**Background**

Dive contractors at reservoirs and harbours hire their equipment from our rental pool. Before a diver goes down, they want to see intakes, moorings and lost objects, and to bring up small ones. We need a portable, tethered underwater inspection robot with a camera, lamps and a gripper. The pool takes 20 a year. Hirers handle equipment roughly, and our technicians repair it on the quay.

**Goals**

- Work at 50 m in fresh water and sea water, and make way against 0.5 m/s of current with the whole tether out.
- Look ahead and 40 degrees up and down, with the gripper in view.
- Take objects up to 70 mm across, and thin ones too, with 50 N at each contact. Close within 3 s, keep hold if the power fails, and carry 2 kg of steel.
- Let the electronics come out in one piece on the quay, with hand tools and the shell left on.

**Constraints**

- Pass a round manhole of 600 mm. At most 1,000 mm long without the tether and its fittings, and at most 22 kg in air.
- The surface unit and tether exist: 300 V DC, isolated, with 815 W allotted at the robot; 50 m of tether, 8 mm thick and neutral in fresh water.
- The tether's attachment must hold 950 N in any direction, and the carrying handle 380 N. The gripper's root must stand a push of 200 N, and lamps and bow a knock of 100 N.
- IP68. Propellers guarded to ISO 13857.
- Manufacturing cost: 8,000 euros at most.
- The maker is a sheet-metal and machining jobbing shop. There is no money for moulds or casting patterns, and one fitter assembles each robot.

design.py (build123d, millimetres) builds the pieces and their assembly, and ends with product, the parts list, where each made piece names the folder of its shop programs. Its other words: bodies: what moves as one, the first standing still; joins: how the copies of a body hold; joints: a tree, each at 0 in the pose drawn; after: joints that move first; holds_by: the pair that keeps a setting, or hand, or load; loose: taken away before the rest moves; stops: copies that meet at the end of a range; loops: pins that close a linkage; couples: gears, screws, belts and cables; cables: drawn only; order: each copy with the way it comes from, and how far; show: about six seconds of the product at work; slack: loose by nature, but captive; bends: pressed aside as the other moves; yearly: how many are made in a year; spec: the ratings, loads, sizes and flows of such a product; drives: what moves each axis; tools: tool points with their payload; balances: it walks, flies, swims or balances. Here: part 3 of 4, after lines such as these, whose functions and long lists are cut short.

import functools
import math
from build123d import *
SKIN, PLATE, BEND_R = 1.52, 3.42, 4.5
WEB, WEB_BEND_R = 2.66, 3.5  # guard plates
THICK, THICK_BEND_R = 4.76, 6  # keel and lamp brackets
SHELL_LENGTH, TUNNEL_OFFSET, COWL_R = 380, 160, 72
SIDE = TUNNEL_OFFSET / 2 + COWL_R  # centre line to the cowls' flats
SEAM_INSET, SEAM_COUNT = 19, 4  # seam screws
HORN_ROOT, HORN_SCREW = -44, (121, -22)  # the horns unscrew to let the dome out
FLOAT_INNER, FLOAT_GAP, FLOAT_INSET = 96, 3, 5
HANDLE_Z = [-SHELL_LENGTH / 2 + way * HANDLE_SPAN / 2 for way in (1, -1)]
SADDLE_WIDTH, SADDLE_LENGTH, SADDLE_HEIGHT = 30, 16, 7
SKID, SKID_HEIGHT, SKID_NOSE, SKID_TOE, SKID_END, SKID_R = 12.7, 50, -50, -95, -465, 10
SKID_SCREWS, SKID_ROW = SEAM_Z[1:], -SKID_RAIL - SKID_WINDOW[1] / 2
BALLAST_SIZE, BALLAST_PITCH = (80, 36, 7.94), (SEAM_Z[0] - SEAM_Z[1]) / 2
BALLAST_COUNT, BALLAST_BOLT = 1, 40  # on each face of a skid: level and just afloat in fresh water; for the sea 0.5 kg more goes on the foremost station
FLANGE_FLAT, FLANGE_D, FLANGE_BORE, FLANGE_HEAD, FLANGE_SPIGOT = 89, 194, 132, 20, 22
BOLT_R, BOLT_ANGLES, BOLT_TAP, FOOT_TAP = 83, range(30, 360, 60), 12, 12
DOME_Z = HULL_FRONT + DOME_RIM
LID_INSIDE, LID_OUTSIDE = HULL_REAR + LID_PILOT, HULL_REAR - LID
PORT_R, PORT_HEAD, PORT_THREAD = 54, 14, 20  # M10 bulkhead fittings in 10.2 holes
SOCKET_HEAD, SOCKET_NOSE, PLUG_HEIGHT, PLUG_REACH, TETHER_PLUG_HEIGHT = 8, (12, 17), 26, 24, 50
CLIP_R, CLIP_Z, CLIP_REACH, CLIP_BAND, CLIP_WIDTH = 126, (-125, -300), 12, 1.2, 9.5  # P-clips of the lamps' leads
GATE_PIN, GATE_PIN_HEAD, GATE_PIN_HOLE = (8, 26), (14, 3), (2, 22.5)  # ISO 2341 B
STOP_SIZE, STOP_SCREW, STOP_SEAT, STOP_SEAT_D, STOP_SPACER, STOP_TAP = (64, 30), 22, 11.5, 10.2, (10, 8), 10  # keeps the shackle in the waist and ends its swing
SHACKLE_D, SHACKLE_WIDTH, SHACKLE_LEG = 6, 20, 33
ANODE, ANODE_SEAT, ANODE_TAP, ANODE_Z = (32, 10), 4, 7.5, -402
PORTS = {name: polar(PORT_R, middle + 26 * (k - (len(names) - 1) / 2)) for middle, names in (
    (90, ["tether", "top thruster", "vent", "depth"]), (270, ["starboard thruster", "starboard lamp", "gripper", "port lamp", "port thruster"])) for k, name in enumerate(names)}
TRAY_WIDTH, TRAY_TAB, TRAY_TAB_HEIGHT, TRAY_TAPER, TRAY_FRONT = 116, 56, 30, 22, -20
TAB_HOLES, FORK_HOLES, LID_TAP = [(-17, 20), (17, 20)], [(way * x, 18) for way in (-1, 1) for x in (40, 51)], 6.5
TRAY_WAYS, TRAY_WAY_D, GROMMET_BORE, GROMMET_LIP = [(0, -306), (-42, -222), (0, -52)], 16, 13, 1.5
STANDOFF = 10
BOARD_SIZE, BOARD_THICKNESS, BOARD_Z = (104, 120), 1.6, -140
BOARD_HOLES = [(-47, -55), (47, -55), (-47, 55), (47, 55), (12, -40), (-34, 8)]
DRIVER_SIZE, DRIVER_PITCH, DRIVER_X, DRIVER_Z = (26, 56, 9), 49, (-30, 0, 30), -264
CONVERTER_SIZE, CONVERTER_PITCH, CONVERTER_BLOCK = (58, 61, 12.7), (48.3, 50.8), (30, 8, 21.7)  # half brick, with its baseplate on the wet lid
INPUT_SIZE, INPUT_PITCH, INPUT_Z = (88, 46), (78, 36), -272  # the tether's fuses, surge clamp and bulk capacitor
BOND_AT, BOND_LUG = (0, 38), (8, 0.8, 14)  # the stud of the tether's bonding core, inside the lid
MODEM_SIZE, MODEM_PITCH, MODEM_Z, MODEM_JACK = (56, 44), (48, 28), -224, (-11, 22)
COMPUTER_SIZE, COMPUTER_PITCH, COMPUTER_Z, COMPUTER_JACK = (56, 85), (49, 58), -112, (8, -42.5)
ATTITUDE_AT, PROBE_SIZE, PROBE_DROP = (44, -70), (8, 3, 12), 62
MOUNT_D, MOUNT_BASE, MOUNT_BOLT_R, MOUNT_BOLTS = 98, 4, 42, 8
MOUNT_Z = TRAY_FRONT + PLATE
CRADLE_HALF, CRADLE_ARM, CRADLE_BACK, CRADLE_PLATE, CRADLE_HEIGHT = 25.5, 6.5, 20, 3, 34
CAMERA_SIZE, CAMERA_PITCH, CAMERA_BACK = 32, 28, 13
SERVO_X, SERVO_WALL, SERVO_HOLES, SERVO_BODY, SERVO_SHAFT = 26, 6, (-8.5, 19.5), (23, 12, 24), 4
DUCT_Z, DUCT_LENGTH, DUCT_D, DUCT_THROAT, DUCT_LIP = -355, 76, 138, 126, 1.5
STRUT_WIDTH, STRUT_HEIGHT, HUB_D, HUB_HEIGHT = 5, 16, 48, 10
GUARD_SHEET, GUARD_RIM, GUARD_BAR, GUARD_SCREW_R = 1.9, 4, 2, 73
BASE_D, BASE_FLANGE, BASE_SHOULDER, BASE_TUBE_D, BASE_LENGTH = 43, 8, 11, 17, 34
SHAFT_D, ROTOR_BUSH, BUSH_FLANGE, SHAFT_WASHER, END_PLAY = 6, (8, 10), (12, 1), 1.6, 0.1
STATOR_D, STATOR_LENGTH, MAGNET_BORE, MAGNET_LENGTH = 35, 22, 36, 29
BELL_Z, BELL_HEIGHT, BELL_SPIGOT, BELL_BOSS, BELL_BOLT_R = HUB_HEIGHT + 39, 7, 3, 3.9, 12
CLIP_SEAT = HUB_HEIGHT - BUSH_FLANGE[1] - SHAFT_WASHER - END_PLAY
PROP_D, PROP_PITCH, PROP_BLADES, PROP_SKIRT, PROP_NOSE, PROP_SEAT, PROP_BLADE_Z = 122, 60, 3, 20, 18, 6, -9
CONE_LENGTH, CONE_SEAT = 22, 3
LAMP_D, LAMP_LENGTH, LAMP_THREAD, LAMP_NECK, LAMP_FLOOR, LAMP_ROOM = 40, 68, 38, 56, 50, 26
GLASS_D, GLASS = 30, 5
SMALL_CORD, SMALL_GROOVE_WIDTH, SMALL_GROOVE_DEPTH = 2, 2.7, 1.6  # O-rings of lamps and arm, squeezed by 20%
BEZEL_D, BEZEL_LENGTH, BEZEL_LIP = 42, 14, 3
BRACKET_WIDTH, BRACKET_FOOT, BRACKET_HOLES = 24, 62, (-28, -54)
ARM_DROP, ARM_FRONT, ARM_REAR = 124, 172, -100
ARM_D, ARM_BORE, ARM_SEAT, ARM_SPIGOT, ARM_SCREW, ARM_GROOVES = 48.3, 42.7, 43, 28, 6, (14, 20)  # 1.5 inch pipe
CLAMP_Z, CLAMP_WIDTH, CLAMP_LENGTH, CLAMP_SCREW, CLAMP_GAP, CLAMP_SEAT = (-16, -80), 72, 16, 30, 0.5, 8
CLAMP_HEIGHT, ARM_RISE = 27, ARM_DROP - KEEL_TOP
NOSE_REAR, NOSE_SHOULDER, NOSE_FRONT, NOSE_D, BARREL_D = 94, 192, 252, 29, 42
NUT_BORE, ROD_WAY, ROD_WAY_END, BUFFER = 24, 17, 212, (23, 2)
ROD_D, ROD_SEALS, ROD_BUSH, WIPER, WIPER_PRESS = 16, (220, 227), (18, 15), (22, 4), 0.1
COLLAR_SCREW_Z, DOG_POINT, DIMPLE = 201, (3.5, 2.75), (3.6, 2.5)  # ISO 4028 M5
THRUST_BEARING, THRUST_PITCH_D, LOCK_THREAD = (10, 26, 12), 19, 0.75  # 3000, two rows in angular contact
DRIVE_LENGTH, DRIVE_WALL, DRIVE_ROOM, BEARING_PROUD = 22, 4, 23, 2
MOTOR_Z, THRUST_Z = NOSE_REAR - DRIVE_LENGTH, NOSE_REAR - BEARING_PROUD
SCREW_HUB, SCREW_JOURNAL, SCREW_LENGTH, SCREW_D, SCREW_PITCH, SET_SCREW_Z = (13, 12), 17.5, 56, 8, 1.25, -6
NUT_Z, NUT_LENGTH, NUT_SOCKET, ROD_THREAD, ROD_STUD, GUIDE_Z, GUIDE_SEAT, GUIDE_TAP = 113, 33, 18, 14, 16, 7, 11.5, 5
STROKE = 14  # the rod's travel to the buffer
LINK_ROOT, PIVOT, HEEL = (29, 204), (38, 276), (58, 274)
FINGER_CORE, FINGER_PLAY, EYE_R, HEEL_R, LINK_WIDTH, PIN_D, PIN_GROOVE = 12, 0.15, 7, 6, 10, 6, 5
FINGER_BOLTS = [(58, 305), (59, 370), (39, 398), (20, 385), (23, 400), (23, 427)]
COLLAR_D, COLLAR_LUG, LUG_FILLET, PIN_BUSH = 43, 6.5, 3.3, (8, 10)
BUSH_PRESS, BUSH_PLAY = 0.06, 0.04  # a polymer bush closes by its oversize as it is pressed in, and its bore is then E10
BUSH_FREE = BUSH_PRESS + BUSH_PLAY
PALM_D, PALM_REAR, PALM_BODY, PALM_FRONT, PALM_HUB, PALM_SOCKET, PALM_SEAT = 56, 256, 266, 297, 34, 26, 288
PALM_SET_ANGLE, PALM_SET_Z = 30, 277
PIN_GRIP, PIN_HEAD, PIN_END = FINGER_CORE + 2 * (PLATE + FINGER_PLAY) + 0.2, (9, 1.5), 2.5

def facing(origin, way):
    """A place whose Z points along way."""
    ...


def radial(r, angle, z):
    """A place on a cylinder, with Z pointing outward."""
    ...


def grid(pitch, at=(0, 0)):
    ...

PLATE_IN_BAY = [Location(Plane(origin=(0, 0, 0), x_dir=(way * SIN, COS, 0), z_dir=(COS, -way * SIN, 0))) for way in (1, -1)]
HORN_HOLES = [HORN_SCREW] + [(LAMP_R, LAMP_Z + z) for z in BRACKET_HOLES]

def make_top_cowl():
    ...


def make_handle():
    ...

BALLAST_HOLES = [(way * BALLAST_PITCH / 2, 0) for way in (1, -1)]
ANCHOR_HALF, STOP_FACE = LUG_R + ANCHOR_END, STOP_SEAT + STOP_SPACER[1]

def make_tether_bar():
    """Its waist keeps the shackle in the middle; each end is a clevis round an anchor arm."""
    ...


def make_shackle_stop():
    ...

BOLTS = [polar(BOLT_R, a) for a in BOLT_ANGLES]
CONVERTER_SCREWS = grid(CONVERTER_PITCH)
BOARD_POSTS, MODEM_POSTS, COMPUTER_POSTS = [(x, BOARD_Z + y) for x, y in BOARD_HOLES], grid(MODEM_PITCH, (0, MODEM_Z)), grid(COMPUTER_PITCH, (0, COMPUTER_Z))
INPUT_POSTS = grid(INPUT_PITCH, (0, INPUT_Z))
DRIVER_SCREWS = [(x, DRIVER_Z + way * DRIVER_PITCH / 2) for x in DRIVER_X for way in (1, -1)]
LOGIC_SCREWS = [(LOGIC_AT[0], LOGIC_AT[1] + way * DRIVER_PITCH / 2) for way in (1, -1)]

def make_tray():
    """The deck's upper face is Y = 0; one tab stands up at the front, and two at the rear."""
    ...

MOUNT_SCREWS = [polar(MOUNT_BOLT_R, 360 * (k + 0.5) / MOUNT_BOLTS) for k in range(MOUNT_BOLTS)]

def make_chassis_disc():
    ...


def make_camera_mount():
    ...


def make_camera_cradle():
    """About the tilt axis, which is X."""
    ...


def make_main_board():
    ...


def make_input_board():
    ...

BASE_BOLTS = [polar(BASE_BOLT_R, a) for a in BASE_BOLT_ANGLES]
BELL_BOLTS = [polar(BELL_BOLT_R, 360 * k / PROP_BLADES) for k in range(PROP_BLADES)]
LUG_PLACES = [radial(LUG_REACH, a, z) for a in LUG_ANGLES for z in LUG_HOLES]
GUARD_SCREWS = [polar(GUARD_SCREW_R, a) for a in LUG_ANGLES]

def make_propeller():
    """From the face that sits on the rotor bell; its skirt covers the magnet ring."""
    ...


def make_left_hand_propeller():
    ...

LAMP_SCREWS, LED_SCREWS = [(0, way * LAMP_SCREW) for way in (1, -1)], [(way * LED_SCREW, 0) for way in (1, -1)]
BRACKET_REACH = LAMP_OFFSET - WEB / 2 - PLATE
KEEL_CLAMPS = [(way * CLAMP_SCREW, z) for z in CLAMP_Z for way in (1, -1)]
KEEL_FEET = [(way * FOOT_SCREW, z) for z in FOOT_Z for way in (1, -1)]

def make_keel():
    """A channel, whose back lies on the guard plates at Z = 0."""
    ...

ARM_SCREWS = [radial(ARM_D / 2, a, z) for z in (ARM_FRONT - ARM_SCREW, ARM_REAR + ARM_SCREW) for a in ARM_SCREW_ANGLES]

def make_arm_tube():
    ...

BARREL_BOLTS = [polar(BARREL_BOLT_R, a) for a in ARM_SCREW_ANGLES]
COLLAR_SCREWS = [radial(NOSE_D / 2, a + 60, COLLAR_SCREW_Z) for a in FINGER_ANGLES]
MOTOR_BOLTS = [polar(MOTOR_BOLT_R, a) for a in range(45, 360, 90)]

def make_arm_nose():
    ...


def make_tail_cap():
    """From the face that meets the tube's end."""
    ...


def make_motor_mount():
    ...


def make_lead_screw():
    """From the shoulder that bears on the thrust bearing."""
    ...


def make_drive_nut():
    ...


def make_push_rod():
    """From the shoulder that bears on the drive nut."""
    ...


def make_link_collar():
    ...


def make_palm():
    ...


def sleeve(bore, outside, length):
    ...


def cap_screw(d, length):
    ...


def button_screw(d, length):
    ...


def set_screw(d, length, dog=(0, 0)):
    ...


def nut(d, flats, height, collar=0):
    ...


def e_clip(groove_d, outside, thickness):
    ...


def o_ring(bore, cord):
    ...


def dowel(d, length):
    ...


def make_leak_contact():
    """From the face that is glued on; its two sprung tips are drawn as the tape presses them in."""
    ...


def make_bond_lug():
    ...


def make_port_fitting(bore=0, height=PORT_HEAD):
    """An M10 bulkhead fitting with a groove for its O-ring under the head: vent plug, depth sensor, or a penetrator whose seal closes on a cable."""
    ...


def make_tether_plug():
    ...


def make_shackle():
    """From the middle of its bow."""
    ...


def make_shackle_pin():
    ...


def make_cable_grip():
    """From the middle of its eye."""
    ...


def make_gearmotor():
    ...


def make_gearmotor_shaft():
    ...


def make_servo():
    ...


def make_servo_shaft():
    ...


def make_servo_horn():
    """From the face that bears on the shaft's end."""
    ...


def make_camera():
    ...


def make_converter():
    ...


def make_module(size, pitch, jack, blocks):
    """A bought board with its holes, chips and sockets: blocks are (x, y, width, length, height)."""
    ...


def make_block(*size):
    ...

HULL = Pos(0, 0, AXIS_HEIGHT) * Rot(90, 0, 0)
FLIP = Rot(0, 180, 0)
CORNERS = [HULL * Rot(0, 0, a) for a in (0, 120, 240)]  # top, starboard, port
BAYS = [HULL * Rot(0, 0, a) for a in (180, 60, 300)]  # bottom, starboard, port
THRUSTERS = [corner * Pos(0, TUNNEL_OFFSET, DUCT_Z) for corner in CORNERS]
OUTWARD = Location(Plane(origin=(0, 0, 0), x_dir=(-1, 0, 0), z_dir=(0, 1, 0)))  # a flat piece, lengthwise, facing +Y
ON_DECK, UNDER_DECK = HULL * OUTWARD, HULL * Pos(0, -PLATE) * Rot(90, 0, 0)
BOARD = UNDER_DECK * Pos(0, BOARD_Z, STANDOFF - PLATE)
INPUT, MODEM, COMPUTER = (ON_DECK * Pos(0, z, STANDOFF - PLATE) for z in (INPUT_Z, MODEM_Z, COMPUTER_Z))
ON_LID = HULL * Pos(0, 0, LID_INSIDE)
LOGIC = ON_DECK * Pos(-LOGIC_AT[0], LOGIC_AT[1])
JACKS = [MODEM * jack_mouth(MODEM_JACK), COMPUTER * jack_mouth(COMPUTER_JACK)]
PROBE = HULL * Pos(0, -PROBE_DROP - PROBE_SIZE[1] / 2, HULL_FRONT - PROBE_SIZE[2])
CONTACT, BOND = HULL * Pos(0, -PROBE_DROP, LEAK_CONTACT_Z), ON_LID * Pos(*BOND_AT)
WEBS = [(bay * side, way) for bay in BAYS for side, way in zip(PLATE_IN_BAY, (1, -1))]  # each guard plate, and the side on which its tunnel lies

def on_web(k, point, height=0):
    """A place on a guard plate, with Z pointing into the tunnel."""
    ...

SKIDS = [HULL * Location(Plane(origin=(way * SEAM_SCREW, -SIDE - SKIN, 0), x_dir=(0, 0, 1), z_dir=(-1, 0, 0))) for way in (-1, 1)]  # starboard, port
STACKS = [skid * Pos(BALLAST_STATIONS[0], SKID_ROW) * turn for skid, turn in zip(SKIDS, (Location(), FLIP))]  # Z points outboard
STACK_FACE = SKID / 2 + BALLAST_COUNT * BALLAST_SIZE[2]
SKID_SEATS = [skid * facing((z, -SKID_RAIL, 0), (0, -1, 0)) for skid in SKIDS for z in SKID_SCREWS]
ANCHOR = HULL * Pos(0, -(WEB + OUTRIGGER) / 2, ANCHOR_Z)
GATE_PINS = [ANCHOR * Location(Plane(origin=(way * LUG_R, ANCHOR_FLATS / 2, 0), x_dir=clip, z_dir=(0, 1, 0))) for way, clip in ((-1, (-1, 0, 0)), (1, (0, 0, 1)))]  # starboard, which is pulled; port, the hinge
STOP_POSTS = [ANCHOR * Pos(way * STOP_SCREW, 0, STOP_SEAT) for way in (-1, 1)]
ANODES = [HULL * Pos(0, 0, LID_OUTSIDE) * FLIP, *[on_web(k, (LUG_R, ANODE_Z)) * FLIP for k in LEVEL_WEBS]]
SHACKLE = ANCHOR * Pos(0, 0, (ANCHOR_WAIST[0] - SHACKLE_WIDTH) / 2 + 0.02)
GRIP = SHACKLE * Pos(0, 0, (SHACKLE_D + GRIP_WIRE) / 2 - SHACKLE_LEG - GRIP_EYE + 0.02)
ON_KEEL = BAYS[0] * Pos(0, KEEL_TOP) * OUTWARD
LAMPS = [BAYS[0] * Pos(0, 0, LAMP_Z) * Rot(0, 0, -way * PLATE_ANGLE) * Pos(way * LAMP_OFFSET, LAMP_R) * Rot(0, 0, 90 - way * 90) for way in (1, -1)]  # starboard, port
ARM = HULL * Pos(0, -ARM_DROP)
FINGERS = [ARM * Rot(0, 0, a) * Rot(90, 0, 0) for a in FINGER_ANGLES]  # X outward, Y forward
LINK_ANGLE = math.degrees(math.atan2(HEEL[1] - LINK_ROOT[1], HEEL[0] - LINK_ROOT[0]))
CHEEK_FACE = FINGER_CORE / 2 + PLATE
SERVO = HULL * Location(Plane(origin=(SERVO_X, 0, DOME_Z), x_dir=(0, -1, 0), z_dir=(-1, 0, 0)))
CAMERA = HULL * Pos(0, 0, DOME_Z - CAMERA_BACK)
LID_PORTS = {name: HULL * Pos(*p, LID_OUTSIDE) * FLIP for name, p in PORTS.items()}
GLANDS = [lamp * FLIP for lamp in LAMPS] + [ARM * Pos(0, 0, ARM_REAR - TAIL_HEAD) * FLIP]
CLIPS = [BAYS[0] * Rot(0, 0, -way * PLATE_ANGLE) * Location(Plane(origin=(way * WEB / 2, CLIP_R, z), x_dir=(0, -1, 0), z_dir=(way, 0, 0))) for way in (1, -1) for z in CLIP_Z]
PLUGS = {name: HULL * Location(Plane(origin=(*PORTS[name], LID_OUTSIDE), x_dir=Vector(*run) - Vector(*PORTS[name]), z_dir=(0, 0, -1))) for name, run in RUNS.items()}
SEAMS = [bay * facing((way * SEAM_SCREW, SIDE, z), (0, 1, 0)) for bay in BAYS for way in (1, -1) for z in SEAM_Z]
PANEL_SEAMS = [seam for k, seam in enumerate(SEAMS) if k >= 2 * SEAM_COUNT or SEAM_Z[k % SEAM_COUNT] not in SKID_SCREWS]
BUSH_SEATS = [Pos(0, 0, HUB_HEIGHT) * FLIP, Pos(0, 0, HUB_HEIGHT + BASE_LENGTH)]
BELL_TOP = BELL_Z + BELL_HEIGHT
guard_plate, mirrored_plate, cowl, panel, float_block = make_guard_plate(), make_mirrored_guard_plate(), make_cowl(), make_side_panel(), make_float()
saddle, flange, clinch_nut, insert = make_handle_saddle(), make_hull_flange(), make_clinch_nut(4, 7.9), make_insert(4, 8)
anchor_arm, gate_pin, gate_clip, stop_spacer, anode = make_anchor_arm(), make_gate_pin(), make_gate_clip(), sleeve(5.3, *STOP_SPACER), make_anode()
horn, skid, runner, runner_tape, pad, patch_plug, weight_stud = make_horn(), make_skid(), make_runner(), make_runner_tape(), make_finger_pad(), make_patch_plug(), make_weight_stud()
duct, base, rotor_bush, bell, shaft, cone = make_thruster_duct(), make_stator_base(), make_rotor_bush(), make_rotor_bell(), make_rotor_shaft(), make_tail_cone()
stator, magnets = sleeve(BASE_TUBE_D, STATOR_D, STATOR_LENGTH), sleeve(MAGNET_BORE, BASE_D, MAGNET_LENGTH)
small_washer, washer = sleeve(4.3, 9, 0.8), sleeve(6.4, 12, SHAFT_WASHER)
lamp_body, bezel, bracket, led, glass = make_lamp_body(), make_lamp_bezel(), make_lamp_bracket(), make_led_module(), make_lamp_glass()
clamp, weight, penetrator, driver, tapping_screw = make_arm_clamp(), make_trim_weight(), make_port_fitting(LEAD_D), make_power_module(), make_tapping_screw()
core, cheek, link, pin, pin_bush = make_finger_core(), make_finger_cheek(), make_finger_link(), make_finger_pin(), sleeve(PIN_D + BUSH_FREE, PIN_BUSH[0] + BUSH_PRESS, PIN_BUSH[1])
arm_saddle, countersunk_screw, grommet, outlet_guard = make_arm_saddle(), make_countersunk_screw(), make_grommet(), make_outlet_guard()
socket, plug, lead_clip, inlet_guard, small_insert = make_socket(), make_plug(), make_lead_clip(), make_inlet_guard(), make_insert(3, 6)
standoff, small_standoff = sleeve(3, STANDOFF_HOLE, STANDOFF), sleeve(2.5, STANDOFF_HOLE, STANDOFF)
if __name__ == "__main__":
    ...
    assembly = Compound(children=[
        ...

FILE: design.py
        *[place * Pos(0, 0, ANODE_SEAT) * cap_screw(4, 10) for place in ANODES],  # Anode screw
        ANCHOR * Rot(0, 90, 0) * make_tether_bar(),  # Tether bar-1
        *[place * gate_pin for place in GATE_PINS],  # Gate pin
        *[place * Pos(0, 0, -GATE_PIN_HOLE[1]) * gate_clip for place in GATE_PINS],  # Gate clip
        *[place * stop_spacer for place in STOP_POSTS],  # Stop spacer
        ANCHOR * Pos(0, 0, STOP_FACE) * make_shackle_stop(),  # Shackle stop-1
        *[place * Pos(0, 0, STOP_SPACER[1] + THICK) * button_screw(5, 20) for place in STOP_POSTS],  # Stop screw
        SHACKLE * make_shackle(),  # Shackle-1
        SHACKLE * facing((0, SHACKLE_WIDTH / 2 + SHACKLE_D + 0.2, -SHACKLE_LEG), (0, 1, 0)) * make_shackle_pin(),  # Shackle pin-1
        GRIP * make_cable_grip(),  # Tether grip-1
        *[place * penetrator for place in GLANDS],  # Penetrator
        *[LID_PORTS[name] * socket for name in PLUGS if name != "gripper"],  # Bulkhead socket
        *[place * plug for name, place in PLUGS.items() if name != "gripper"],  # Lead plug
        LID_PORTS["gripper"] * socket,  # Arm socket-1
        PLUGS["gripper"] * plug,  # Arm plug-1
        LID_PORTS["tether"] * socket,  # Tether socket-1
        LID_PORTS["tether"] * make_tether_plug(),  # Tether plug-1
        LID_PORTS["vent"] * make_port_fitting(height=18),  # Vent plug-1
        LID_PORTS["depth"] * make_port_fitting(height=10),  # Depth sensor-1
        *[place * Pos(0, 0, 0.575) * o_ring(11, 1.5) for place in [*LID_PORTS.values(), *GLANDS]],  # Port O-ring
        *[HULL * Pos(*p, LID_INSIDE) * nut(10, 16, 5) for p in PORTS.values()],  # Port nut
        PROBE * make_block(*PROBE_SIZE),  # Leak probe-1
        CONTACT * make_leak_contact(),  # Leak contact-1
        BOND * make_bond_lug(),  # Earth lug-1
        BOND * Pos(0, 0, BOND_LUG[1]) * cap_screw(4, 6),  # Earth screw-1

        HULL * make_tray(),  # Tray-1
        *[ON_DECK * Pos(-x, z) * grommet for x, z in TRAY_WAYS],  # Grommet
        *[HULL * Pos(*p, LID_INSIDE + PLATE) * cap_screw(3, 8) for p in FORK_HOLES],  # Tray screw
        HULL * Pos(0, 0, TRAY_FRONT) * make_chassis_disc(),  # Chassis disc-1
        *[HULL * Pos(*p, TRAY_FRONT - PLATE) * FLIP * cap_screw(3, 8) for p in TAB_HOLES],  # Disc screw
        *[UNDER_DECK * Pos(*p, -PLATE) * standoff for p in BOARD_POSTS],  # Standoff
        *[ON_DECK * Pos(*p, -PLATE) * standoff for p in INPUT_POSTS],  # Standoff
        *[ON_DECK * Pos(*p, -PLATE) * small_standoff for p in MODEM_POSTS + COMPUTER_POSTS],  # Small standoff
        BOARD * make_main_board(),  # Main board-1
        *[BOARD * Pos(*p, BOARD_THICKNESS) * cap_screw(3, 6) for p in BOARD_HOLES],  # Board screw
        INPUT * make_input_board(),  # Input board-1
        *[INPUT * Pos(*p, BOARD_THICKNESS) * cap_screw(3, 6) for p in grid(INPUT_PITCH)],  # Board screw
        *[UNDER_DECK * Pos(x, DRIVER_Z) * driver for x in DRIVER_X],  # Motor driver
        *[UNDER_DECK * Pos(*p, 3) * cap_screw(3, 6) for p in DRIVER_SCREWS],  # Driver screw
        ON_LID * make_converter(),  # Converter-1
        *[ON_LID * Pos(*p, CONVERTER_SIZE[2]) * cap_screw(3, 18) for p in CONVERTER_SCREWS],  # Converter screw
        LOGIC * driver,  # Logic converter-1
        *[ON_DECK * Pos(-x, z, 3) * cap_screw(3, 6) for x, z in LOGIC_SCREWS],  # Logic screw
        MODEM * make_module(MODEM_SIZE, MODEM_PITCH, MODEM_JACK, [(0, -17, 12, 8, 11), (10, 2, 12, 12, 4), (10, 18, 8, 6, 7)]),  # Tether modem-1
        COMPUTER * make_module(COMPUTER_SIZE, COMPUTER_PITCH, COMPUTER_JACK, [(-11, -34, 14, 17, 17), (0, 4, 22, 22, 9), (24, 0, 5, 46, 10), (0, 36, 14, 7, 7)]),  # Computer-1
        *[jack * patch_plug for jack in JACKS],  # Patch plug
        *[ON_DECK * Pos(*p, STANDOFF - PLATE + BOARD_THICKNESS) * cap_screw(2.5, 6) for p in MODEM_POSTS + COMPUTER_POSTS],  # Module screw
        ON_DECK * Pos(*ATTITUDE_AT) * make_block(18, 22, 6),  # Attitude sensor-1
        HULL * Pos(0, 0, MOUNT_Z) * make_camera_mount(),  # Camera mount-1
        *[HULL * Pos(*p, MOUNT_Z + MOUNT_BASE) * cap_screw(3, 8) for p in MOUNT_SCREWS],  # Mount screw
        SERVO * make_servo(),  # Tilt servo-1
        SERVO * make_servo_shaft(),  # Tilt servo shaft-1
        SERVO * Pos(0, 0, SERVO_SHAFT) * make_servo_horn(),  # Servo horn-1
        *[SERVO * Pos(x, 0, -SERVO_WALL - 2) * FLIP * tapping_screw for x in SERVO_HOLES],  # Servo screw
        HULL * Pos(0, 0, DOME_Z) * make_camera_cradle(),  # Camera cradle-1
        HULL * facing((CRADLE_HALF - CRADLE_ARM, 0, DOME_Z), (-1, 0, 0)) * cap_screw(2, 6),  # Cradle screw-1
        HULL * facing((-SERVO_X - 6, 0, DOME_Z), (1, 0, 0)) * dowel(4, 12),  # Tilt pin-1
        CAMERA * make_camera(),  # Camera-1
        *[CAMERA * Pos(*p, BOARD_THICKNESS) * tapping_screw for p in grid((CAMERA_PITCH, CAMERA_PITCH))],  # Camera screw

        *[bay * PLATE_IN_BAY[0] * guard_plate for bay in BAYS],  # Guard plate
        *[bay * PLATE_IN_BAY[1] * mirrored_plate for bay in BAYS],  # Mirrored guard plate
        *[place * Pos(0, 0, -WEB) * FLIP * clinch_nut for place in [seam * Pos(0, 0, -SKIN) for seam in SEAMS] + CLIPS],  # Clinch nut
        *[plate * Pos(0, 0, way * (WEB + PLATE) / 2 - PLATE / 2) * horn for plate, way in WEBS],  # Horn
        *[on_web(k, p, -WEB) * FLIP * clinch_nut for k in range(len(WEBS)) for p in HORN_HOLES],  # Horn nut
        *[on_web(k, p, PLATE) * button_screw(4, 8) for k in range(len(WEBS)) for p in HORN_HOLES if k >= len(LAMPS) or p == HORN_SCREW],  # Horn screw
        *[place * lead_clip for place in CLIPS],  # Lead clip
        *[place * Pos(0, 0, 2 * CLIP_BAND) * button_screw(4, 8) for place in CLIPS],  # Clip screw
        *[bay * facing((x, FLANGE_FLAT + WEB, z), (0, 1, 0)) * button_screw(5, 12) for bay in BAYS[1:] for x, z in KEEL_FEET],  # Foot screw
        CORNERS[0] * make_top_cowl(),  # Top cowl-1
        *[corner * cowl for corner in CORNERS[1:]],  # Cowl
        *[bay * Pos(0, SIDE) * OUTWARD * panel for bay in BAYS],  # Side panel
        *[seam * Pos(0, 0, SKIN) * button_screw(4, 8) for seam in PANEL_SEAMS],  # Seam screw
        *[bay * Pos(0, SIDE, FLOAT_INSET - SHELL_LENGTH) * float_block for bay in BAYS[1:]],  # Float
        HULL * Pos(0, TUNNEL_OFFSET + COWL_R, -SHELL_LENGTH / 2) * OUTWARD * Rot(0, 0, 90) * make_handle(),  # Handle-1
        *[HULL * Pos(0, TUNNEL_OFFSET + COWL_R - SKIN, z) * saddle for z in HANDLE_Z],  # Handle saddle
        *[HULL * facing((0, TUNNEL_OFFSET + COWL_R - SKIN - SADDLE_HEIGHT, z), (0, -1, 0)) * cap_screw(5, 20) for z in HANDLE_Z],  # Handle screw

        *[place * duct for place in THRUSTERS],  # Thruster duct
        *[place * lug * insert for place in THRUSTERS for lug in LUG_PLACES],  # Duct insert
        *[place * lug * Pos(0, 0, WEB) * button_screw(4, 10) for place in THRUSTERS for lug in LUG_PLACES],  # Duct screw
        *[place * Pos(*p, DUCT_LENGTH) * small_insert for place in THRUSTERS for p in GUARD_SCREWS],  # Guard insert
        *[place * Pos(0, 0, DUCT_LENGTH) * inlet_guard for place in THRUSTERS],  # Inlet guard
        *[place * Pos(*p, DUCT_LENGTH + GUARD_SHEET) * cap_screw(3, 8) for place in THRUSTERS for p in GUARD_SCREWS],  # Guard screw
        *[place * Pos(0, 0, HUB_HEIGHT) * base for place in THRUSTERS],  # Stator base
        *[place * Pos(0, 0, HUB_HEIGHT + BASE_SHOULDER) * stator for place in THRUSTERS],  # Stator
        *[place * seat * rotor_bush for place in THRUSTERS for seat in BUSH_SEATS],  # Rotor bush
        *[place * Pos(0, 0, BELL_Z) * bell for place in THRUSTERS],  # Rotor bell
        *[place * Pos(0, 0, BELL_Z - MAGNET_LENGTH) * magnets for place in THRUSTERS],  # Magnet ring
        *[place * Pos(0, 0, BELL_TOP) * shaft for place in THRUSTERS],  # Rotor shaft
        *[place * Pos(0, 0, CLIP_SEAT + END_PLAY / 2) * washer for place in THRUSTERS],  # Rotor washer
        *[place * Pos(0, 0, CLIP_SEAT - 0.72) * e_clip(4, 9, 0.7) for place in THRUSTERS],  # Rotor clip
        *[place * Pos(0, 0, BELL_TOP) * make_propeller() for place in THRUSTERS[:2]],  # Propeller
        THRUSTERS[2] * Pos(0, 0, BELL_TOP) * make_left_hand_propeller(),  # Left-hand propeller-1
        *[place * Pos(*p, BELL_TOP + PROP_SEAT) * cap_screw(3, 14) for place in THRUSTERS for p in BELL_BOLTS],  # Propeller screw
        *[place * Pos(0, 0, -GUARD_SHEET) * outlet_guard for place in THRUSTERS],  # Outlet guard
        *[place * Pos(0, 0, -GUARD_SHEET) * cone for place in THRUSTERS],  # Tail cone
        *[place * Pos(*p, -GUARD_SHEET - CONE_SEAT) * FLIP * cap_screw(3, 22) for place in THRUSTERS for p in BASE_BOLTS],  # Cone screw

        *[lamp * lamp_body for lamp in LAMPS],  # Lamp body
        *[lamp * Pos(0, 0, LAMP_FLOOR) * led for lamp in LAMPS],  # LED lamp
        *[lamp * Pos(*p, LAMP_FLOOR + 1.6) * cap_screw(2.5, 8) for lamp in LAMPS for p in LED_SCREWS],  # Emitter screw
        *[lamp * Pos(0, 0, LAMP_LENGTH - GLASS / 2) * o_ring(GLASS_D - 0.5, SMALL_CORD) for lamp in LAMPS],  # Glass O-ring
        *[lamp * Pos(0, 0, LAMP_LENGTH - GLASS) * glass for lamp in LAMPS],  # Lamp glass
        *[lamp * Pos(0, 0, LAMP_LENGTH) * bezel for lamp in LAMPS],  # Lamp bezel
        *[lamp * bracket for lamp in LAMPS],  # Lamp bracket
        *[lamp * Pos(*p, -THICK) * FLIP * cap_screw(3, 10) for lamp in LAMPS for p in LAMP_SCREWS],  # Lamp screw
        *[lamp * facing((THICK - BRACKET_REACH, 0, z), (1, 0, 0)) * button_screw(4, 14) for lamp in LAMPS for z in BRACKET_HOLES],  # Bracket screw

        *[place * skid for place in SKIDS],  # Skid
        *[seat * small_washer for seat in SKID_SEATS],  # Skid washer
        *[seat * Pos(0, 0, 0.8) * button_screw(4, 20) for seat in SKID_SEATS],  # Skid screw
        *[stack * face * Pos(0, 0, SKID / 2 + k * BALLAST_SIZE[2]) * weight for stack in STACKS for face in (Location(), FLIP) for k in range(BALLAST_COUNT)],  # Trim weight
        *[stack * Pos(*p, STACK_FACE) * weight_stud for stack in STACKS for p in BALLAST_HOLES],  # Weight stud
        *[stack * Pos(*p, -STACK_FACE) * FLIP * nut(5, 8, 4.7, 1.5) for stack in STACKS for p in BALLAST_HOLES],  # Weight nut

        ON_KEEL * Pos(0, 0, -THICK) * make_keel(),  # Keel-1
        *[ON_KEEL * Pos(*p) * button_screw(5, 16) for p in KEEL_FEET],  # Keel screw
        *[ARM * Pos(0, 0, z) * arm_saddle for z in CLAMP_Z],  # Arm saddle
        *[ON_KEEL * Pos(*p, 0.02 - THICK) * FLIP * countersunk_screw for p in KEEL_CLAMPS],  # Saddle screw
        *[ARM * Pos(0, 0, z) * Rot(0, 0, 180) * clamp for z in CLAMP_Z],  # Arm clamp
        *[ON_KEEL * Pos(*p, ARM_RISE + CLAMP_SEAT) * cap_screw(4, 18) for p in KEEL_CLAMPS],  # Clamp screw
        ARM * make_arm_tube(),  # Arm tube-1
        ARM * make_arm_nose(),  # Arm nose-1
        ARM * Pos(0, 0, ARM_REAR) * make_tail_cap(),  # Tail cap-1
        *[ARM * Pos(0, 0, end + way * g) * o_ring(ARM_SEAT - 2 * SMALL_GROOVE_DEPTH, SMALL_CORD) for end, way in ((ARM_FRONT, -1), (ARM_REAR, 1)) for g in ARM_GROOVES],  # Arm O-ring
        *[ARM * place * button_screw(3, 8) for place in ARM_SCREWS],  # Arm screw
        *[ARM * Pos(0, 0, z) * o_ring(ROD_D - 0.5, SMALL_CORD) for z in ROD_SEALS],  # Rod O-ring
        ARM * Pos(0, 0, NOSE_FRONT - WIPER[1] - ROD_BUSH[1]) * sleeve(ROD_D + BUSH_FREE, ROD_BUSH[0] + BUSH_PRESS, ROD_BUSH[1]),  # Rod bush-1

        ARM * Pos(0, 0, NOSE_FRONT - WIPER[1]) * sleeve(ROD_D - 0.8, WIPER[0] + WIPER_PRESS, WIPER[1]),  # Rod wiper-1
        ARM * Pos(0, 0, MOTOR_Z) * make_motor_mount(),  # Motor mount-1
        *[ARM * Pos(*p, MOTOR_Z) * FLIP * cap_screw(3, 30) for p in BARREL_BOLTS],  # Barrel screw
        ARM * Pos(0, 0, MOTOR_Z) * make_gearmotor(),  # Gearmotor-1
        ARM * Pos(0, 0, MOTOR_Z) * make_gearmotor_shaft(),  # Gearmotor shaft-1
        *[ARM * Pos(*p, MOTOR_Z + DRIVE_WALL) * cap_screw(3, 8) for p in MOTOR_BOLTS],  # Motor screw
        ARM * Pos(0, 0, THRUST_Z) * make_lead_screw(),  # Lead screw-1
        ARM * radial(SCREW_HUB[0] / 2 - 0.01, 90, THRUST_Z + SET_SCREW_Z) * set_screw(3, 4),  # Set screw-1
        ARM * Pos(0, 0, THRUST_Z) * sleeve(THRUST_PITCH_D + 0.1, *THRUST_BEARING[1:]),  # Thrust bearing outer ring-1
        ARM * Pos(0, 0, THRUST_Z) * sleeve(THRUST_BEARING[0], THRUST_PITCH_D, THRUST_BEARING[2]),  # Thrust bearing inner ring-1
        ARM * Pos(0, 0, THRUST_Z + THRUST_BEARING[2]) * nut(10, 16, 5),  # Thrust nut-1
        ARM * Pos(0, 0, NUT_Z) * make_drive_nut(),  # Drive nut-1
        ARM * radial(GUIDE_SEAT, 90, NUT_Z + GUIDE_Z) * cap_screw(3, 4),  # Guide pin-1
        ARM * Pos(0, 0, NUT_Z + NUT_LENGTH) * make_push_rod(),  # Push rod-1
        ARM * Pos(0, 0, NUT_Z + NUT_LENGTH) * sleeve(ROD_D - 0.5, *BUFFER),  # Buffer-1

        ARM * make_link_collar(),  # Link collar-1
        *[ARM * place * Pos(0, 0, 10 - DIMPLE[1]) * set_screw(5, 10, DOG_POINT) for place in COLLAR_SCREWS],  # Collar screw
        *[finger * Pos(*p, -PIN_BUSH[1] / 2) * pin_bush for p in (LINK_ROOT, PIVOT) for finger in FINGERS],  # Pin bush
        ARM * make_palm(),  # Palm-1
        ARM * Pos(0, 0, PALM_SEAT) * washer,  # Palm washer-1
        ARM * Pos(0, 0, PALM_SEAT + SHAFT_WASHER) * cap_screw(6, 20),  # Palm screw-1
        ARM * radial(PALM_D / 2 - 0.02, PALM_SET_ANGLE, PALM_SET_Z) * set_screw(5, 20),  # Palm set screw-1
        *[finger * Pos(0, 0, -FINGER_CORE / 2) * core for finger in FINGERS],  # Finger core
        *[finger * Pos(0, 0, -FINGER_CORE / 2) * pad for finger in FINGERS],  # Finger pad
        *[finger * Pos(0, 0, z) * cheek for finger in FINGERS for z in (-CHEEK_FACE, FINGER_CORE / 2)],  # Finger cheek
        *[finger * Pos(*p, -CHEEK_FACE) * FLIP * button_screw(3, 25) for finger in FINGERS for p in FINGER_BOLTS],  # Finger screw
        *[finger * Pos(*p, CHEEK_FACE) * nut(3, 5.5, 2.4, 1.6) for finger in FINGERS for p in FINGER_BOLTS],  # Finger nut
        *[finger * Pos(*LINK_ROOT, z) * Rot(0, 0, LINK_ANGLE) * link for finger in FINGERS for z in (-CHEEK_FACE - FINGER_PLAY, FINGER_CORE / 2 + FINGER_PLAY)],  # Finger link
        *[finger * Pos(*p, -PIN_GRIP / 2) * FLIP * pin for finger in FINGERS for p in (PIVOT, LINK_ROOT, HEEL)],  # Finger pin
        *[finger * Pos(*p, PIN_GRIP / 2 + 0.02) * e_clip(PIN_GROOVE, 11, 0.7) for finger in FINGERS for p in (PIVOT, LINK_ROOT, HEEL)],  # Pin clip
    ])


# ================================================================ Product
def at(place, *point):
    return [round(v, 3) for v in (place * Pos(*point or (0, 0, 0))).position]


def toward(place, *way):
    return [round(v, 5) for v in ((place * Pos(*way or (0, 0, 1))).position - place.position).normalized()]


def copies(name, *numbers):
    return [f"{name}-{n}" for n in numbers]


def share(name, count, k=0):
    """The copies that belong to the k-th of several like units."""
    return copies(name, *range(k * count + 1, (k + 1) * count + 1))


def clip_nuts(m):
    return share("Clinch nut", len(CLIP_Z), len(SEAMS) // len(CLIP_Z) + m)


def put(names, way=None, travel=40):
    names = [names] if isinstance(names, str) else names
    return {"put": names, "from": way, "travel": travel} if way else {"put": names}


def made(name, material, finish, **more):
    return {name: {"folder": name.lower().replace(" ", "_").replace("-", "_"), "material": material, "finish": finish, **more}}


def bought(name, what, finish="stainless steel", **more):
    return {name: {"bought": what, "finish": finish, **more}}


def thread(male, d, pitch, start, end, x=0, y=0):
    return {"male": male, "d": d, "pitch": pitch, "from": [x, y, start], "to": [x, y, end]}


def cable(d, *points, finish="black rubber"):
    """points: (place, point, direction), and the body if it isn't the frame."""
    return {"d": d, "finish": finish, "through": [[body[0] if body else "frame", at(place, *p), toward(place, *way)] for place, p, way, *body in points]}


BAR, SHEET, STAINLESS, ACETAL = "aluminium 6061-T6", "aluminium 5052-H32", "stainless steel 316", "acetal (POM)"
YELLOW, BLACK_PAINT, BLACK_PLASTIC, DARK_PLASTIC = "#f0b400 paint", "#18181a paint", "#1c1c1e plastic", "#362c4c plastic"
BLACK, DARK = "#18181a anodised aluminium", "#362c4c anodised aluminium"
FORE, AFT, UP, DOWN = toward(HULL), toward(HULL, 0, 0, -1), [0, 0, 1], [0, 0, -1]
SIDES = ("top", "starboard", "port")
PORT_THREADS = [thread(True, 10, 1.5, 0, -PORT_THREAD)]
SOCKET_THREADS = [*PORT_THREADS, thread(True, SOCKET_NOSE[0], 1, SOCKET_NOSE[1], SOCKET_HEAD)]
PLUG_THREADS = [thread(False, SOCKET_NOSE[0], 1, SOCKET_HEAD + 0.5, SOCKET_NOSE[1])]
GEARMOTOR = "brushed DC gear motor 28 mm with Hall encoder, 24 V 45 W, 19:1, 300 rpm, 0.8 N m"
BRUSHLESS = "frameless outrunner motor 3520, potted for flooding, 24 V 230 W, 150 rpm per volt"
MICRO_SERVO = "metal-gear micro servo, 5 V 2 W, 0.3 N m"
THRUST_UNIT = "double-row angular contact ball bearing 3000, 10 x 26 x 12, C0 3.2 kN"

PIECES = {
    **made("Hull tube", BAR, BLACK), **made("Hull flange", BAR, BLACK), **made("Dome ring", BAR, YELLOW), **made("Rear lid", BAR, BLACK),
    **made("Runner", "PVC", "grey plastic"), **made("Tray", SHEET, BLACK), **made("Chassis disc", SHEET, BLACK),
    **made("Anchor arm", BAR, BLACK), **made("Tether bar", BAR, BLACK), **made("Shackle stop", SHEET, BLACK), **made("Input board", "FR4", "green plastic"),
    **made("Camera mount", "ASA", "#343c3c plastic"), **made("Camera cradle", "ASA", BLACK_PLASTIC), **made("Main board", "FR4", "green plastic"),
    **made("Guard plate", SHEET, BLACK_PAINT), **made("Mirrored guard plate", SHEET, BLACK_PAINT), **made("Horn", SHEET, YELLOW), **made("Top cowl", SHEET, YELLOW), **made("Cowl", SHEET, YELLOW),
    **made("Side panel", SHEET, YELLOW), **made("Float", "foam", "#8f9c94 plastic"), **made("Handle", "stainless steel 304", BLACK_PAINT), **made("Handle saddle", BAR, BLACK),
    **made("Thruster duct", "ASA", BLACK_PLASTIC), **made("Stator base", BAR, BLACK), **made("Rotor bell", BAR, BLACK),
    **made("Rotor shaft", STAINLESS, "stainless steel"), **made("Propeller", "ASA", "#4c5a54 plastic"), **made("Left-hand propeller", "ASA", "#4c5a54 plastic"),
    **made("Tail cone", "ASA", BLACK_PLASTIC), **made("Inlet guard", SHEET, BLACK), **made("Outlet guard", SHEET, BLACK),
    **made("Lamp body", BAR, BLACK), **made("Lamp bezel", BAR, "aluminium"), **made("Lamp bracket", SHEET, BLACK_PAINT),
    **made("Skid", "HDPE", BLACK_PLASTIC), **made("Keel", SHEET, BLACK), **made("Trim weight", STAINLESS, "stainless steel"), **made("Arm saddle", BAR, BLACK), **made("Arm clamp", BAR, BLACK), **made("Arm tube", BAR, DARK),
    **made("Arm nose", BAR, "aluminium"), **made("Tail cap", BAR, DARK), **made("Motor mount", BAR, "aluminium"), **made("Lead screw", STAINLESS, "stainless steel"),
    **made("Drive nut", "phosphor bronze", "bronze"), **made("Push rod", STAINLESS, "stainless steel"), **made("Link collar", BAR, "aluminium"),
    **made("Palm", BAR, DARK), **made("Finger core", ACETAL, DARK_PLASTIC), **made("Finger cheek", SHEET, DARK), **made("Finger pad", "rubber NBR", "black rubber"),
    **made("Finger link", SHEET, "aluminium"), **made("Finger pin", STAINLESS, "stainless steel"),
    **{name: {"bought": size, "finish": "stainless steel", "material": STAINLESS} for name, size in {
        "Dome screw": "ISO4762 M4x16", "Lid screw": "ISO4762 M4x18", "Lid dowel": "ISO2338 4x14", "Anchor screw": "ISO7380 M5x10", "Port nut": "ISO4035 M10",
        "Stop screw": "ISO7380 M5x20", "Anode screw": "ISO4762 M4x10", "Earth screw": "ISO4762 M4x6",
        "Tray screw": "ISO4762 M3x8", "Disc screw": "ISO4762 M3x8", "Standoff": "STANDOFF M3x10", "Small standoff": "STANDOFF M2.5x10", "Board screw": "ISO4762 M3x6",
        "Driver screw": "ISO4762 M3x6", "Converter screw": "ISO4762 M3x18", "Logic screw": "ISO4762 M3x6", "Module screw": "ISO4762 M2.5x6", "Mount screw": "ISO4762 M3x8",
        "Servo screw": "TAPPING 2.2x6.5", "Cradle screw": "ISO4762 M2x6", "Tilt pin": "ISO2338 4x12", "Camera screw": "TAPPING 2.2x6.5", "Clinch nut": "CLINCH M4",
        "Horn nut": "CLINCH M4", "Horn screw": "ISO7380 M4x8", "Foot screw": "ISO7380 M5x12", "Handle screw": "ISO4762 M5x20", "Duct screw": "ISO7380 M4x10", "Rotor washer": "ISO7089 M6",
        "Rotor clip": "DIN6799 4", "Propeller screw": "ISO4762 M3x14", "Cone screw": "ISO4762 M3x22", "Emitter screw": "ISO4762 M2.5x8", "Lamp screw": "ISO4762 M3x10",
        "Bracket screw": "ISO7380 M4x14", "Keel screw": "ISO7380 M5x16", "Clamp screw": "ISO4762 M4x18", "Saddle screw": "ISO10642 M4x14", "Skid screw": "ISO7380 M4x20",
        "Skid washer": "ISO7089 M4", "Arm screw": "ISO7380 M3x8", "Barrel screw": "ISO4762 M3x30", "Motor screw": "ISO4762 M3x8", "Set screw": "ISO4026 M3x4",
        "Thrust nut": "ISO4035 M10x0.75", "Guide pin": "ISO4762 M3x4", "Palm washer": "ISO7089 M6", "Palm screw": "ISO4762 M6x20", "Palm set screw": "ISO4026 M5x20",
        "Finger screw": "ISO7380 M3x25", "Finger nut": "ISO10511 M3", "Pin clip": "DIN6799 5",
        "Weight stud": f"ISO4017 M5x{BALLAST_BOLT}", "Weight nut": "ISO7040 M5", "Guard screw": "ISO4762 M3x8", "Clip screw": "ISO7380 M4x8"}.items()},
    **{name: {"bought": f"ORING {size}", "finish": "black rubber", "material": "rubber NBR"} for name, size in {
        "Hull O-ring": "155x2.5", "Face O-ring": "143x2.5", "Clamp O-ring": "141x3.5", "Port O-ring": "11x1.5", "Glass O-ring": "29.5x2", "Arm O-ring": "39.8x2", "Rod O-ring": "15.5x2"}.items()},
    **bought("Seam screw", "ISO7380 M4x8", YELLOW, material=STAINLESS),
    **bought("Collar screw", "dog-point set screw M5 x 10, ISO 4028", material=STAINLESS, grams=1, threads=[thread(True, 5, 0.8, 0, DOG_POINT[1] - 10)]),
    **bought("Thrust bearing outer ring", THRUST_UNIT, "steel", material="bearing steel 100Cr6", grams=17),
    **bought("Thrust bearing inner ring", THRUST_UNIT, "steel", material="bearing steel 100Cr6", grams=9),
    **bought("Rotor bush", "flanged polymer plain bearing for running in water, 6 x 8 x 10", BLACK_PLASTIC, material=ACETAL, grams=0.4),
    **bought("Grommet", "rubber grommet for a 16 mm hole in 3.5 mm sheet", "black rubber", material="rubber NBR", grams=1),
    **bought("Duct insert", "INSERT M4x8", "brass"), **bought("Guard insert", "INSERT M3x6", "brass"),
    **bought("Lead clip", "nylon P-clip for 5.5 mm cable", BLACK_PLASTIC, material="PA6", grams=1),
    **bought("Bulkhead socket", "underwater bulkhead connector M10, 3 poles, 15 A", material=STAINLESS, grams=22, threads=SOCKET_THREADS),
    **bought("Lead plug", "underwater right-angle connector plug, 3 poles, 15 A", BLACK_PLASTIC, grams=12, threads=PLUG_THREADS),
    **bought("Arm socket", "underwater bulkhead connector M10, 6 poles, 5 A", material=STAINLESS, grams=22, threads=SOCKET_THREADS),
    **bought("Arm plug", "underwater right-angle connector plug, 6 poles, 5 A", BLACK_PLASTIC, grams=12, threads=PLUG_THREADS),
    **bought("Tether socket", "underwater bulkhead connector M10, 600 V, 2 poles of 5 A, earth and 2 for data", material=STAINLESS, grams=22, threads=SOCKET_THREADS),
    **bought("Tether plug", "underwater straight connector plug, 600 V, 2 poles of 5 A, earth and 2 for data, moulded on the neutrally buoyant tether", BLACK_PLASTIC, grams=14, threads=PLUG_THREADS),
    **bought("Patch plug", "RJ45 plug with latch and boot", "blue plastic", material="PC", grams=3),
    **bought("Dome", "acrylic dome port 142 x 5, flanged", "clear", material="acrylic", grams=210),
    **bought("Tether grip", "wire-mesh cable grip with offset eye, for 7 to 9 mm cable, 2 kN", material=STAINLESS, grams=25),
    **bought("Shackle", "wide D-shackle 6 mm, 3 kN", material=STAINLESS, grams=32, threads=[
        {"male": False, "d": SHACKLE_D, "pitch": 1, "from": [0, -SHACKLE_WIDTH / 2, -SHACKLE_LEG], "to": [0, -SHACKLE_WIDTH / 2 - SHACKLE_D, -SHACKLE_LEG]}]),
    **bought("Shackle pin", "wide D-shackle 6 mm, its screw pin", material=STAINLESS, grams=10, threads=[thread(True, SHACKLE_D, 1, -SHACKLE_WIDTH - SHACKLE_D + 1, -SHACKLE_WIDTH - 2 * SHACKLE_D - 1)]),
    **bought("Gate pin", "clevis pin 8 x 26 with cross hole, ISO 2341 B", material=STAINLESS, grams=13),
    **bought("Gate clip", "R-clip 1.8 for an 8 mm pin", material="stainless spring steel 301", grams=2, flexible=True),
    **bought("Stop spacer", "spacer 5.3 x 10 x 8", material=STAINLESS, grams=3.5),
    **bought("Anode", "sacrificial zinc disc anode 32 x 10 with a cast-in seat for M4", "zinc", material="zinc", grams=52),
    **bought("Earth lug", "toothed crimp ring terminal M4", "tin", material="copper", grams=1),
    **bought("Penetrator", "cable penetrator M10 for 5 to 6 mm cable", BLACK, material=BAR, grams=9, threads=PORT_THREADS),
    **bought("Vent plug", "vacuum test plug M10", "#b02020 paint", material=BAR, grams=12, threads=PORT_THREADS),
    **bought("Depth sensor", "pressure sensor M10, 30 bar, I2C, 5 V 0.01 W", BLACK, material=BAR, grams=12, threads=PORT_THREADS),
    **bought("Leak probe", "leak sensor probe with 470k end resistor, 5 V 0.01 W", "white plastic", grams=1),
    **bought("Runner tape", "double-sided self-adhesive acrylic foam tape, 6 wide and 0.5 thick", "grey plastic", material="foam", grams=0.7),
    **bought("Leak strip", "self-adhesive leak sensor tape with gold contact pads and 470k end resistor", "white plastic", grams=4),
    **bought("Leak contact", "two-pole wiping spring contact, gold, 1.5 mm travel, pressed in 0.8", BLACK_PLASTIC, grams=0.5),
    **bought("Attitude sensor", "attitude and compass sensor module, I2C, 5 V 0.1 W", "blue plastic", grams=4),
    **bought("Motor driver", "sensorless brushless motor controller with current limit, reversing, 24 V 20 A", "blue plastic", grams=28),
    **bought("Converter", "isolated DC-DC converter, half brick, 300 V to 24 V 35 A", BLACK_PLASTIC, grams=130),
    **bought("Logic converter", "isolated DC-DC converter, 300 V to 5 V 3 A", BLACK_PLASTIC, grams=30),
    **bought("Tether modem", "power-line Ethernet modem board, 5 V 2 W", "green plastic", grams=25),
    **bought("Computer", "single-board computer 85 x 56 with heat sink, 5 V 4 W", "green plastic", grams=60),
    **bought("Camera", "low-light USB board camera 32 x 32 with M12 lens, 5 V 1 W", BLACK_PLASTIC, grams=20),
    **bought("Tilt servo", MICRO_SERVO, BLACK_PLASTIC, grams=13),
    **bought("Tilt servo shaft", MICRO_SERVO, "brass", grams=1, threads=[thread(False, 2, 0.4, SERVO_SHAFT, -1)]),
    **bought("Servo horn", "single-arm horn for a micro servo, 21 teeth", "white plastic", material="PA6", grams=0.3),
    **bought("Stator", BRUSHLESS, "#205c38 plastic", grams=105),
    **bought("Magnet ring", BRUSHLESS, BLACK_PAINT, grams=80),
    **bought("LED lamp", "LED lamp module with driver and optics, 24 V 10 W", "white plastic", grams=8),
    **bought("Lamp glass", "borosilicate window 30 x 5", "clear", material="glass", grams=8),
    **bought("Gearmotor", GEARMOTOR, "steel", grams=255, threads=[thread(False, 3, 0.5, 0, -6, *p) for p in MOTOR_BOLTS]),
    **bought("Gearmotor shaft", GEARMOTOR, "steel", grams=6),
    **bought("Rod bush", "polymer plain bearing 16 x 18 x 15", "#d8d0a8 plastic", material=ACETAL, grams=1),
    **bought("Rod wiper", "press-in rod wiper seal with a stainless case, 16 x 22 x 4", "black rubber", material="rubber NBR", grams=1),
    **bought("Buffer", "rubber buffer washer 15.5 x 23 x 2, 90 Shore A", "black rubber", material="rubber NBR", grams=0.5),
    **bought("Pin bush", "polymer plain bearing 6 x 8 x 10", "#d8d0a8 plastic", material=ACETAL, grams=0.3),
}
for name, threads in {
    "Hull flange": [thread(False, 4, 0.7, 0, -BOLT_TAP, *p) for p in BOLTS],
    "Lamp body": [thread(True, LAMP_THREAD, 1, LAMP_LENGTH, LAMP_NECK + 2.5)], "Lamp bezel": [thread(False, LAMP_THREAD, 1, BEZEL_LIP - BEZEL_LENGTH, -2)],
    "Lead screw": [thread(True, SCREW_D, SCREW_PITCH, SCREW_LENGTH, SCREW_JOURNAL + 2.5), thread(True, THRUST_BEARING[0], LOCK_THREAD, SCREW_JOURNAL, THRUST_BEARING[2] - 0.5)],
    "Push rod": [thread(True, ROD_THREAD, 1, -ROD_STUD, -2)],
    "Drive nut": [thread(False, SCREW_D, SCREW_PITCH, 0, NUT_LENGTH - NUT_SOCKET), thread(False, ROD_THREAD, 1, NUT_LENGTH, NUT_LENGTH - NUT_SOCKET + 1.5)],
}.items():
    PIECES[name]["threads"] = threads

PROPELLERS = ["Propeller-1", "Propeller-2", "Left-hand propeller-1"]
GUARD_PLATES = [f"{plate}-{b + 1}" for b in range(len(BAYS)) for plate in ("Guard plate", "Mirrored guard plate")]
SCREW_TURN = 360 * STROKE / SCREW_PITCH
BODIES = {
    "frame": ["Hull tube-1"],
    **{f"{side} rotor": [PROPELLERS[k], *[f"{n}-{k + 1}" for n in ("Rotor bell", "Magnet ring", "Rotor shaft", "Rotor washer", "Rotor clip")],
                         *share("Propeller screw", 3, k)] for k, side in enumerate(SIDES)},
    "gate": ["Tether bar-1", "Shackle stop-1", *share("Stop spacer", 2), *share("Stop screw", 2)], "gate pin": ["Gate pin-1"], "gate clip": ["Gate clip-1"],
    "shackle": ["Shackle-1", "Shackle pin-1"], "tether grip": ["Tether grip-1"],
    "camera": ["Camera cradle-1", "Camera-1", "Tilt servo shaft-1", "Servo horn-1", "Cradle screw-1", *share("Camera screw", 4)],
    "screw": ["Lead screw-1", "Gearmotor shaft-1", "Set screw-1", "Thrust bearing inner ring-1", "Thrust nut-1"],
    "palm": ["Palm-1", "Push rod-1", "Drive nut-1", "Guide pin-1", "Buffer-1", "Palm washer-1", "Palm screw-1", "Palm set screw-1", *share("Pin bush", 3, 1)],
    **{f"{side} finger": [f"Finger core-{k + 1}", *share("Finger cheek", 2, k), f"Finger pad-{k + 1}", *share("Finger screw", len(FINGER_BOLTS), k),
                          *share("Finger nut", len(FINGER_BOLTS), k), f"Finger pin-{3 * k + 1}", f"Pin clip-{3 * k + 1}"] for k, side in enumerate(SIDES)},
    **{f"{side} link": [*share("Finger link", 2, k), *share("Finger pin", 3, k)[1:], *share("Pin clip", 3, k)[1:]] for k, side in enumerate(SIDES)},
}
JOINS = [
    # Self-clinching nuts and standoffs: the sheet flows into their undercuts
    *[[f"Clinch nut-{8 * b + 4 * m + k + 1}", f"{plate}-{b + 1}", "press"] for b in range(3) for m, plate in enumerate(("Guard plate", "Mirrored guard plate")) for k in range(SEAM_COUNT)],
    *[[n, f"{plate}-1", "press"] for m, plate in enumerate(("Guard plate", "Mirrored guard plate")) for n in clip_nuts(m)],
    *[[n, plate, "press"] for k, plate in enumerate(GUARD_PLATES) for n in share("Horn nut", len(HORN_HOLES), k)],
    *[[n, "Tray-1", "press"] for n in share("Standoff", len(BOARD_POSTS + INPUT_POSTS)) + share("Small standoff", 8)],
    *[[f"Float-{k}", f"Side panel-{k + 1}", "glue"] for k in (1, 2)],
    *[[n, f"Thruster duct-{k + 1}", "press"] for k in range(3) for n in share("Duct insert", 4, k) + share("Guard insert", 2, k)],  # knurled and melted in
    *[[f"{a}-{k}", f"{b}-{k}", how] for k in (1, 2, 3) for a, b, how in (("Stator", "Stator base", "glue"), ("Magnet ring", "Rotor bell", "glue"), ("Rotor shaft", "Rotor bell", "glue"))],
    *[[n, seat, "press"] for k, seat in enumerate(("Link collar-1", "Palm-1")) for n in share("Pin bush", 3, k)],
    *[[n, f"Stator base-{k + 1}", "press"] for k in range(3) for n in share("Rotor bush", 2, k)],
    *[[f"Runner-{k}", f"Runner tape-{k}", "glue"] for k in (1, 2)],
    *[[n, "Hull tube-1", "glue"] for n in [*share("Runner tape", 2), "Leak strip-1"]], ["Lid dowel-1", "Rear lid-1", "press"],
    ["Patch plug-1", "Tether modem-1", "snap"], ["Patch plug-2", "Computer-1", "snap"],
    ["Gate clip-2", "Gate pin-2", "snap"], ["Leak contact-1", "Camera mount-1", "glue"],
    ["Leak probe-1", "Camera mount-1", "glue"], ["Attitude sensor-1", "Tray-1", "glue"], ["Tilt pin-1", "Camera mount-1", "glue"], ["Buffer-1", "Drive nut-1", "glue"],
    ["Rod bush-1", "Arm nose-1", "press"], ["Rod wiper-1", "Arm nose-1", "press"],
    *[["Arm tube-1", n, "clamp"] for n in share("Arm saddle", 2) + share("Arm clamp", 2)],
    # Glue on a thread is a plastic-safe threadlocker, which a key can undo; the other screws outside the hull are locked by a nylon patch or a lock nut
    *[[n, f"Rotor bell-{k + 1}", "glue"] for k in range(3) for n in share("Propeller screw", 3, k)],
    *[[n, f"Stator base-{k + 1}", "glue"] for k in range(3) for n in share("Cone screw", 3, k)],
    ["Set screw-1", "Lead screw-1", "glue"], ["Push rod-1", "Drive nut-1", "glue"], ["Palm screw-1", "Push rod-1", "glue"], ["Cradle screw-1", "Tilt servo shaft-1", "glue"],
    *[[n, "Gearmotor-1", "glue"] for n in share("Motor screw", 4)], ["Guide pin-1", "Drive nut-1", "glue"], ["Thrust nut-1", "Lead screw-1", "glue"],
    *[[n, "Link collar-1", "glue"] for n in share("Collar screw", 3)], ["Palm set screw-1", "Palm-1", "glue"],
]


def flange_steps(k):
    return [put(f"Hull flange-{k + 1}"), *[put(n, (AFT, FORE)[k], 30) for n in share("Hull O-ring", 2, k)], put(f"Face O-ring-{k + 1}", (FORE, AFT)[k], 10)]


def thruster_steps(k):
    n, lugs = k + 1, [toward(THRUSTERS[k] * lug) for lug in LUG_PLACES]
    rear, front = share("Rotor bush", 2, k)
    return [
        {"group": f"rotor {n}", "steps": [put(f"Rotor bell-{n}"), put(f"Rotor shaft-{n}", FORE, 60), put(f"Magnet ring-{n}", AFT, 60)]},
        {"group": f"motor {n}", "steps": [put(f"Stator base-{n}"), put(front, FORE, 15), put(rear, AFT, 15), put(f"Stator-{n}", FORE), put(f"@rotor {n}", FORE, 60), put(f"Rotor washer-{n}", AFT, 10),
                                          put(f"Rotor clip-{n}", toward(THRUSTERS[k], -1, 0, 0), 30), put(PROPELLERS[k], FORE), put(share("Propeller screw", 3, k), FORE)]},
        {"group": f"thruster {n}", "steps": [put(f"Thruster duct-{n}"), *[put(name, way, 15) for name, way in zip(share("Duct insert", 4, k), lugs)], put(share("Guard insert", 2, k), FORE, 15),
                                             put(f"@motor {n}", FORE, 100), put(f"Outlet guard-{n}", AFT), put(f"Tail cone-{n}", AFT), put(share("Cone screw", 3, k), AFT, 50),
                                             put(f"Inlet guard-{n}", FORE, 20), put(share("Guard screw", 2, k), FORE, 20)]},
        put(f"@thruster {n}", toward(CORNERS[k], 0, 1, 0), 150), *[put(name, way, 15) for name, way in zip(share("Duct screw", 4, k), lugs)]]


def plate_steps(b):
    out, steps = toward(BAYS[b], 0, 1, 0), []
    for m, plate in enumerate(("Guard plate", "Mirrored guard plate")):
        nuts = [put(share("Clinch nut", 4, 2 * b + m), toward(BAYS[b], 0, -1, 0), 8)] + ([] if b else [put(clip_nuts(m), toward(CLIPS[2 * m], 0, 0, -1), 8)])
        nuts.append(put(share("Horn nut", len(HORN_HOLES), 2 * b + m), toward(on_web(2 * b + m, HORN_SCREW), 0, 0, -1), 8))
        steps += [{"group": f"{plate} {b + 1}", "steps": [put(f"{plate}-{b + 1}"), *nuts]}, put(f"@{plate} {b + 1}", out, 120)]
    return steps + ([put(share("Foot screw", 4, b - 1), out, 20)] if b else [
        {"group": "keel", "steps": [put("Keel-1"), put(share("Arm saddle", 2), DOWN), put(share("Saddle screw", 4), UP, 20)]},
        put("@keel", out, 80), put(share("Keel screw", 4), out, 25)])


def horn_steps(k):
    """The lamps' screws hold the two lowest horns too."""
    screws = [f"Horn screw-{k + 1}"] if k < len(LAMPS) else [f"Horn screw-{len(LAMPS) + (k - len(LAMPS)) * len(HORN_HOLES) + j + 1}" for j in range(len(HORN_HOLES))]
    return [put(f"Horn-{k + 1}", FORE, 60), put(screws, toward(on_web(k, HORN_SCREW)), 15)]


def skid_steps(k):
    outboard, inboard, plates = toward(STACKS[k]), toward(STACKS[k], 0, 0, -1), share("Trim weight", 2 * BALLAST_COUNT, k)
    return [put(f"Skid-{k + 1}", DOWN), put(share("Skid washer", len(SKID_SCREWS), k), outboard, 15), put(share("Skid screw", len(SKID_SCREWS), k), DOWN, 60),
            *[put(name, outboard if j < BALLAST_COUNT else inboard, 15) for j, name in enumerate(plates)], put(share("Weight stud", 2, k), outboard, 65), put(share("Weight nut", 2, k), inboard, 30)]


def lamp_steps(k):
    n, inward = k + 1, toward(LAMPS[k], 1, 0, 0)
    return [{"group": f"lamp {n}", "steps": [
        put(f"Lamp body-{n}"), put(f"Port O-ring-{n + 9}", AFT, 10), put(f"Penetrator-{n}", AFT), put(f"LED lamp-{n}", FORE), put(share("Emitter screw", 2, k), FORE),
        put(f"Glass O-ring-{n}", FORE, 10), put(f"Lamp glass-{n}", FORE, 15), put(f"Lamp bezel-{n}", FORE, 20), put(f"Lamp bracket-{n}", AFT), put(share("Lamp screw", 2, k), AFT, 20)]},
        put(f"@lamp {n}", FORE, 170), put(share("Bracket screw", 2, k), inward, 20),
        put(share("Lead clip", 2, k), inward, 15), put(share("Clip screw", 2, k), inward, 15)]


def finger_steps(k):
    near, far, out = toward(FINGERS[k], 0, 0, -1), toward(FINGERS[k]), toward(FINGERS[k], 1, 0, 0)
    cheeks, links, pins, clips = share("Finger cheek", 2, k), share("Finger link", 2, k), share("Finger pin", 3, k), share("Pin clip", 3, k)
    return [{"group": f"finger {k + 1}", "steps": [put(f"Finger core-{k + 1}"), put(cheeks[0], near, 15), put(f"Finger pad-{k + 1}", far, 15), put(cheeks[1], far, 15),
                                                   put(share("Finger screw", len(FINGER_BOLTS), k), near, 30), put(share("Finger nut", len(FINGER_BOLTS), k), far, 12)]},
            put(f"@finger {k + 1}", out, 80), put(links[0], near, 15), put(links[1], far, 15), put(pins, near, 24), put(clips, toward(FINGERS[k], -1, 0, 0), 6)]


def radial_steps(first):
    return [put(f"Arm screw-{first + k}", toward(ARM * ARM_SCREWS[k]), 15) for k in range(3)]


def upper(name):
    """The copies that hold the input board; the main board's come before them."""
    return share(name, len(BOARD_POSTS + INPUT_POSTS))[len(BOARD_POSTS):]


ORDER = [
    put("Hull tube-1"),
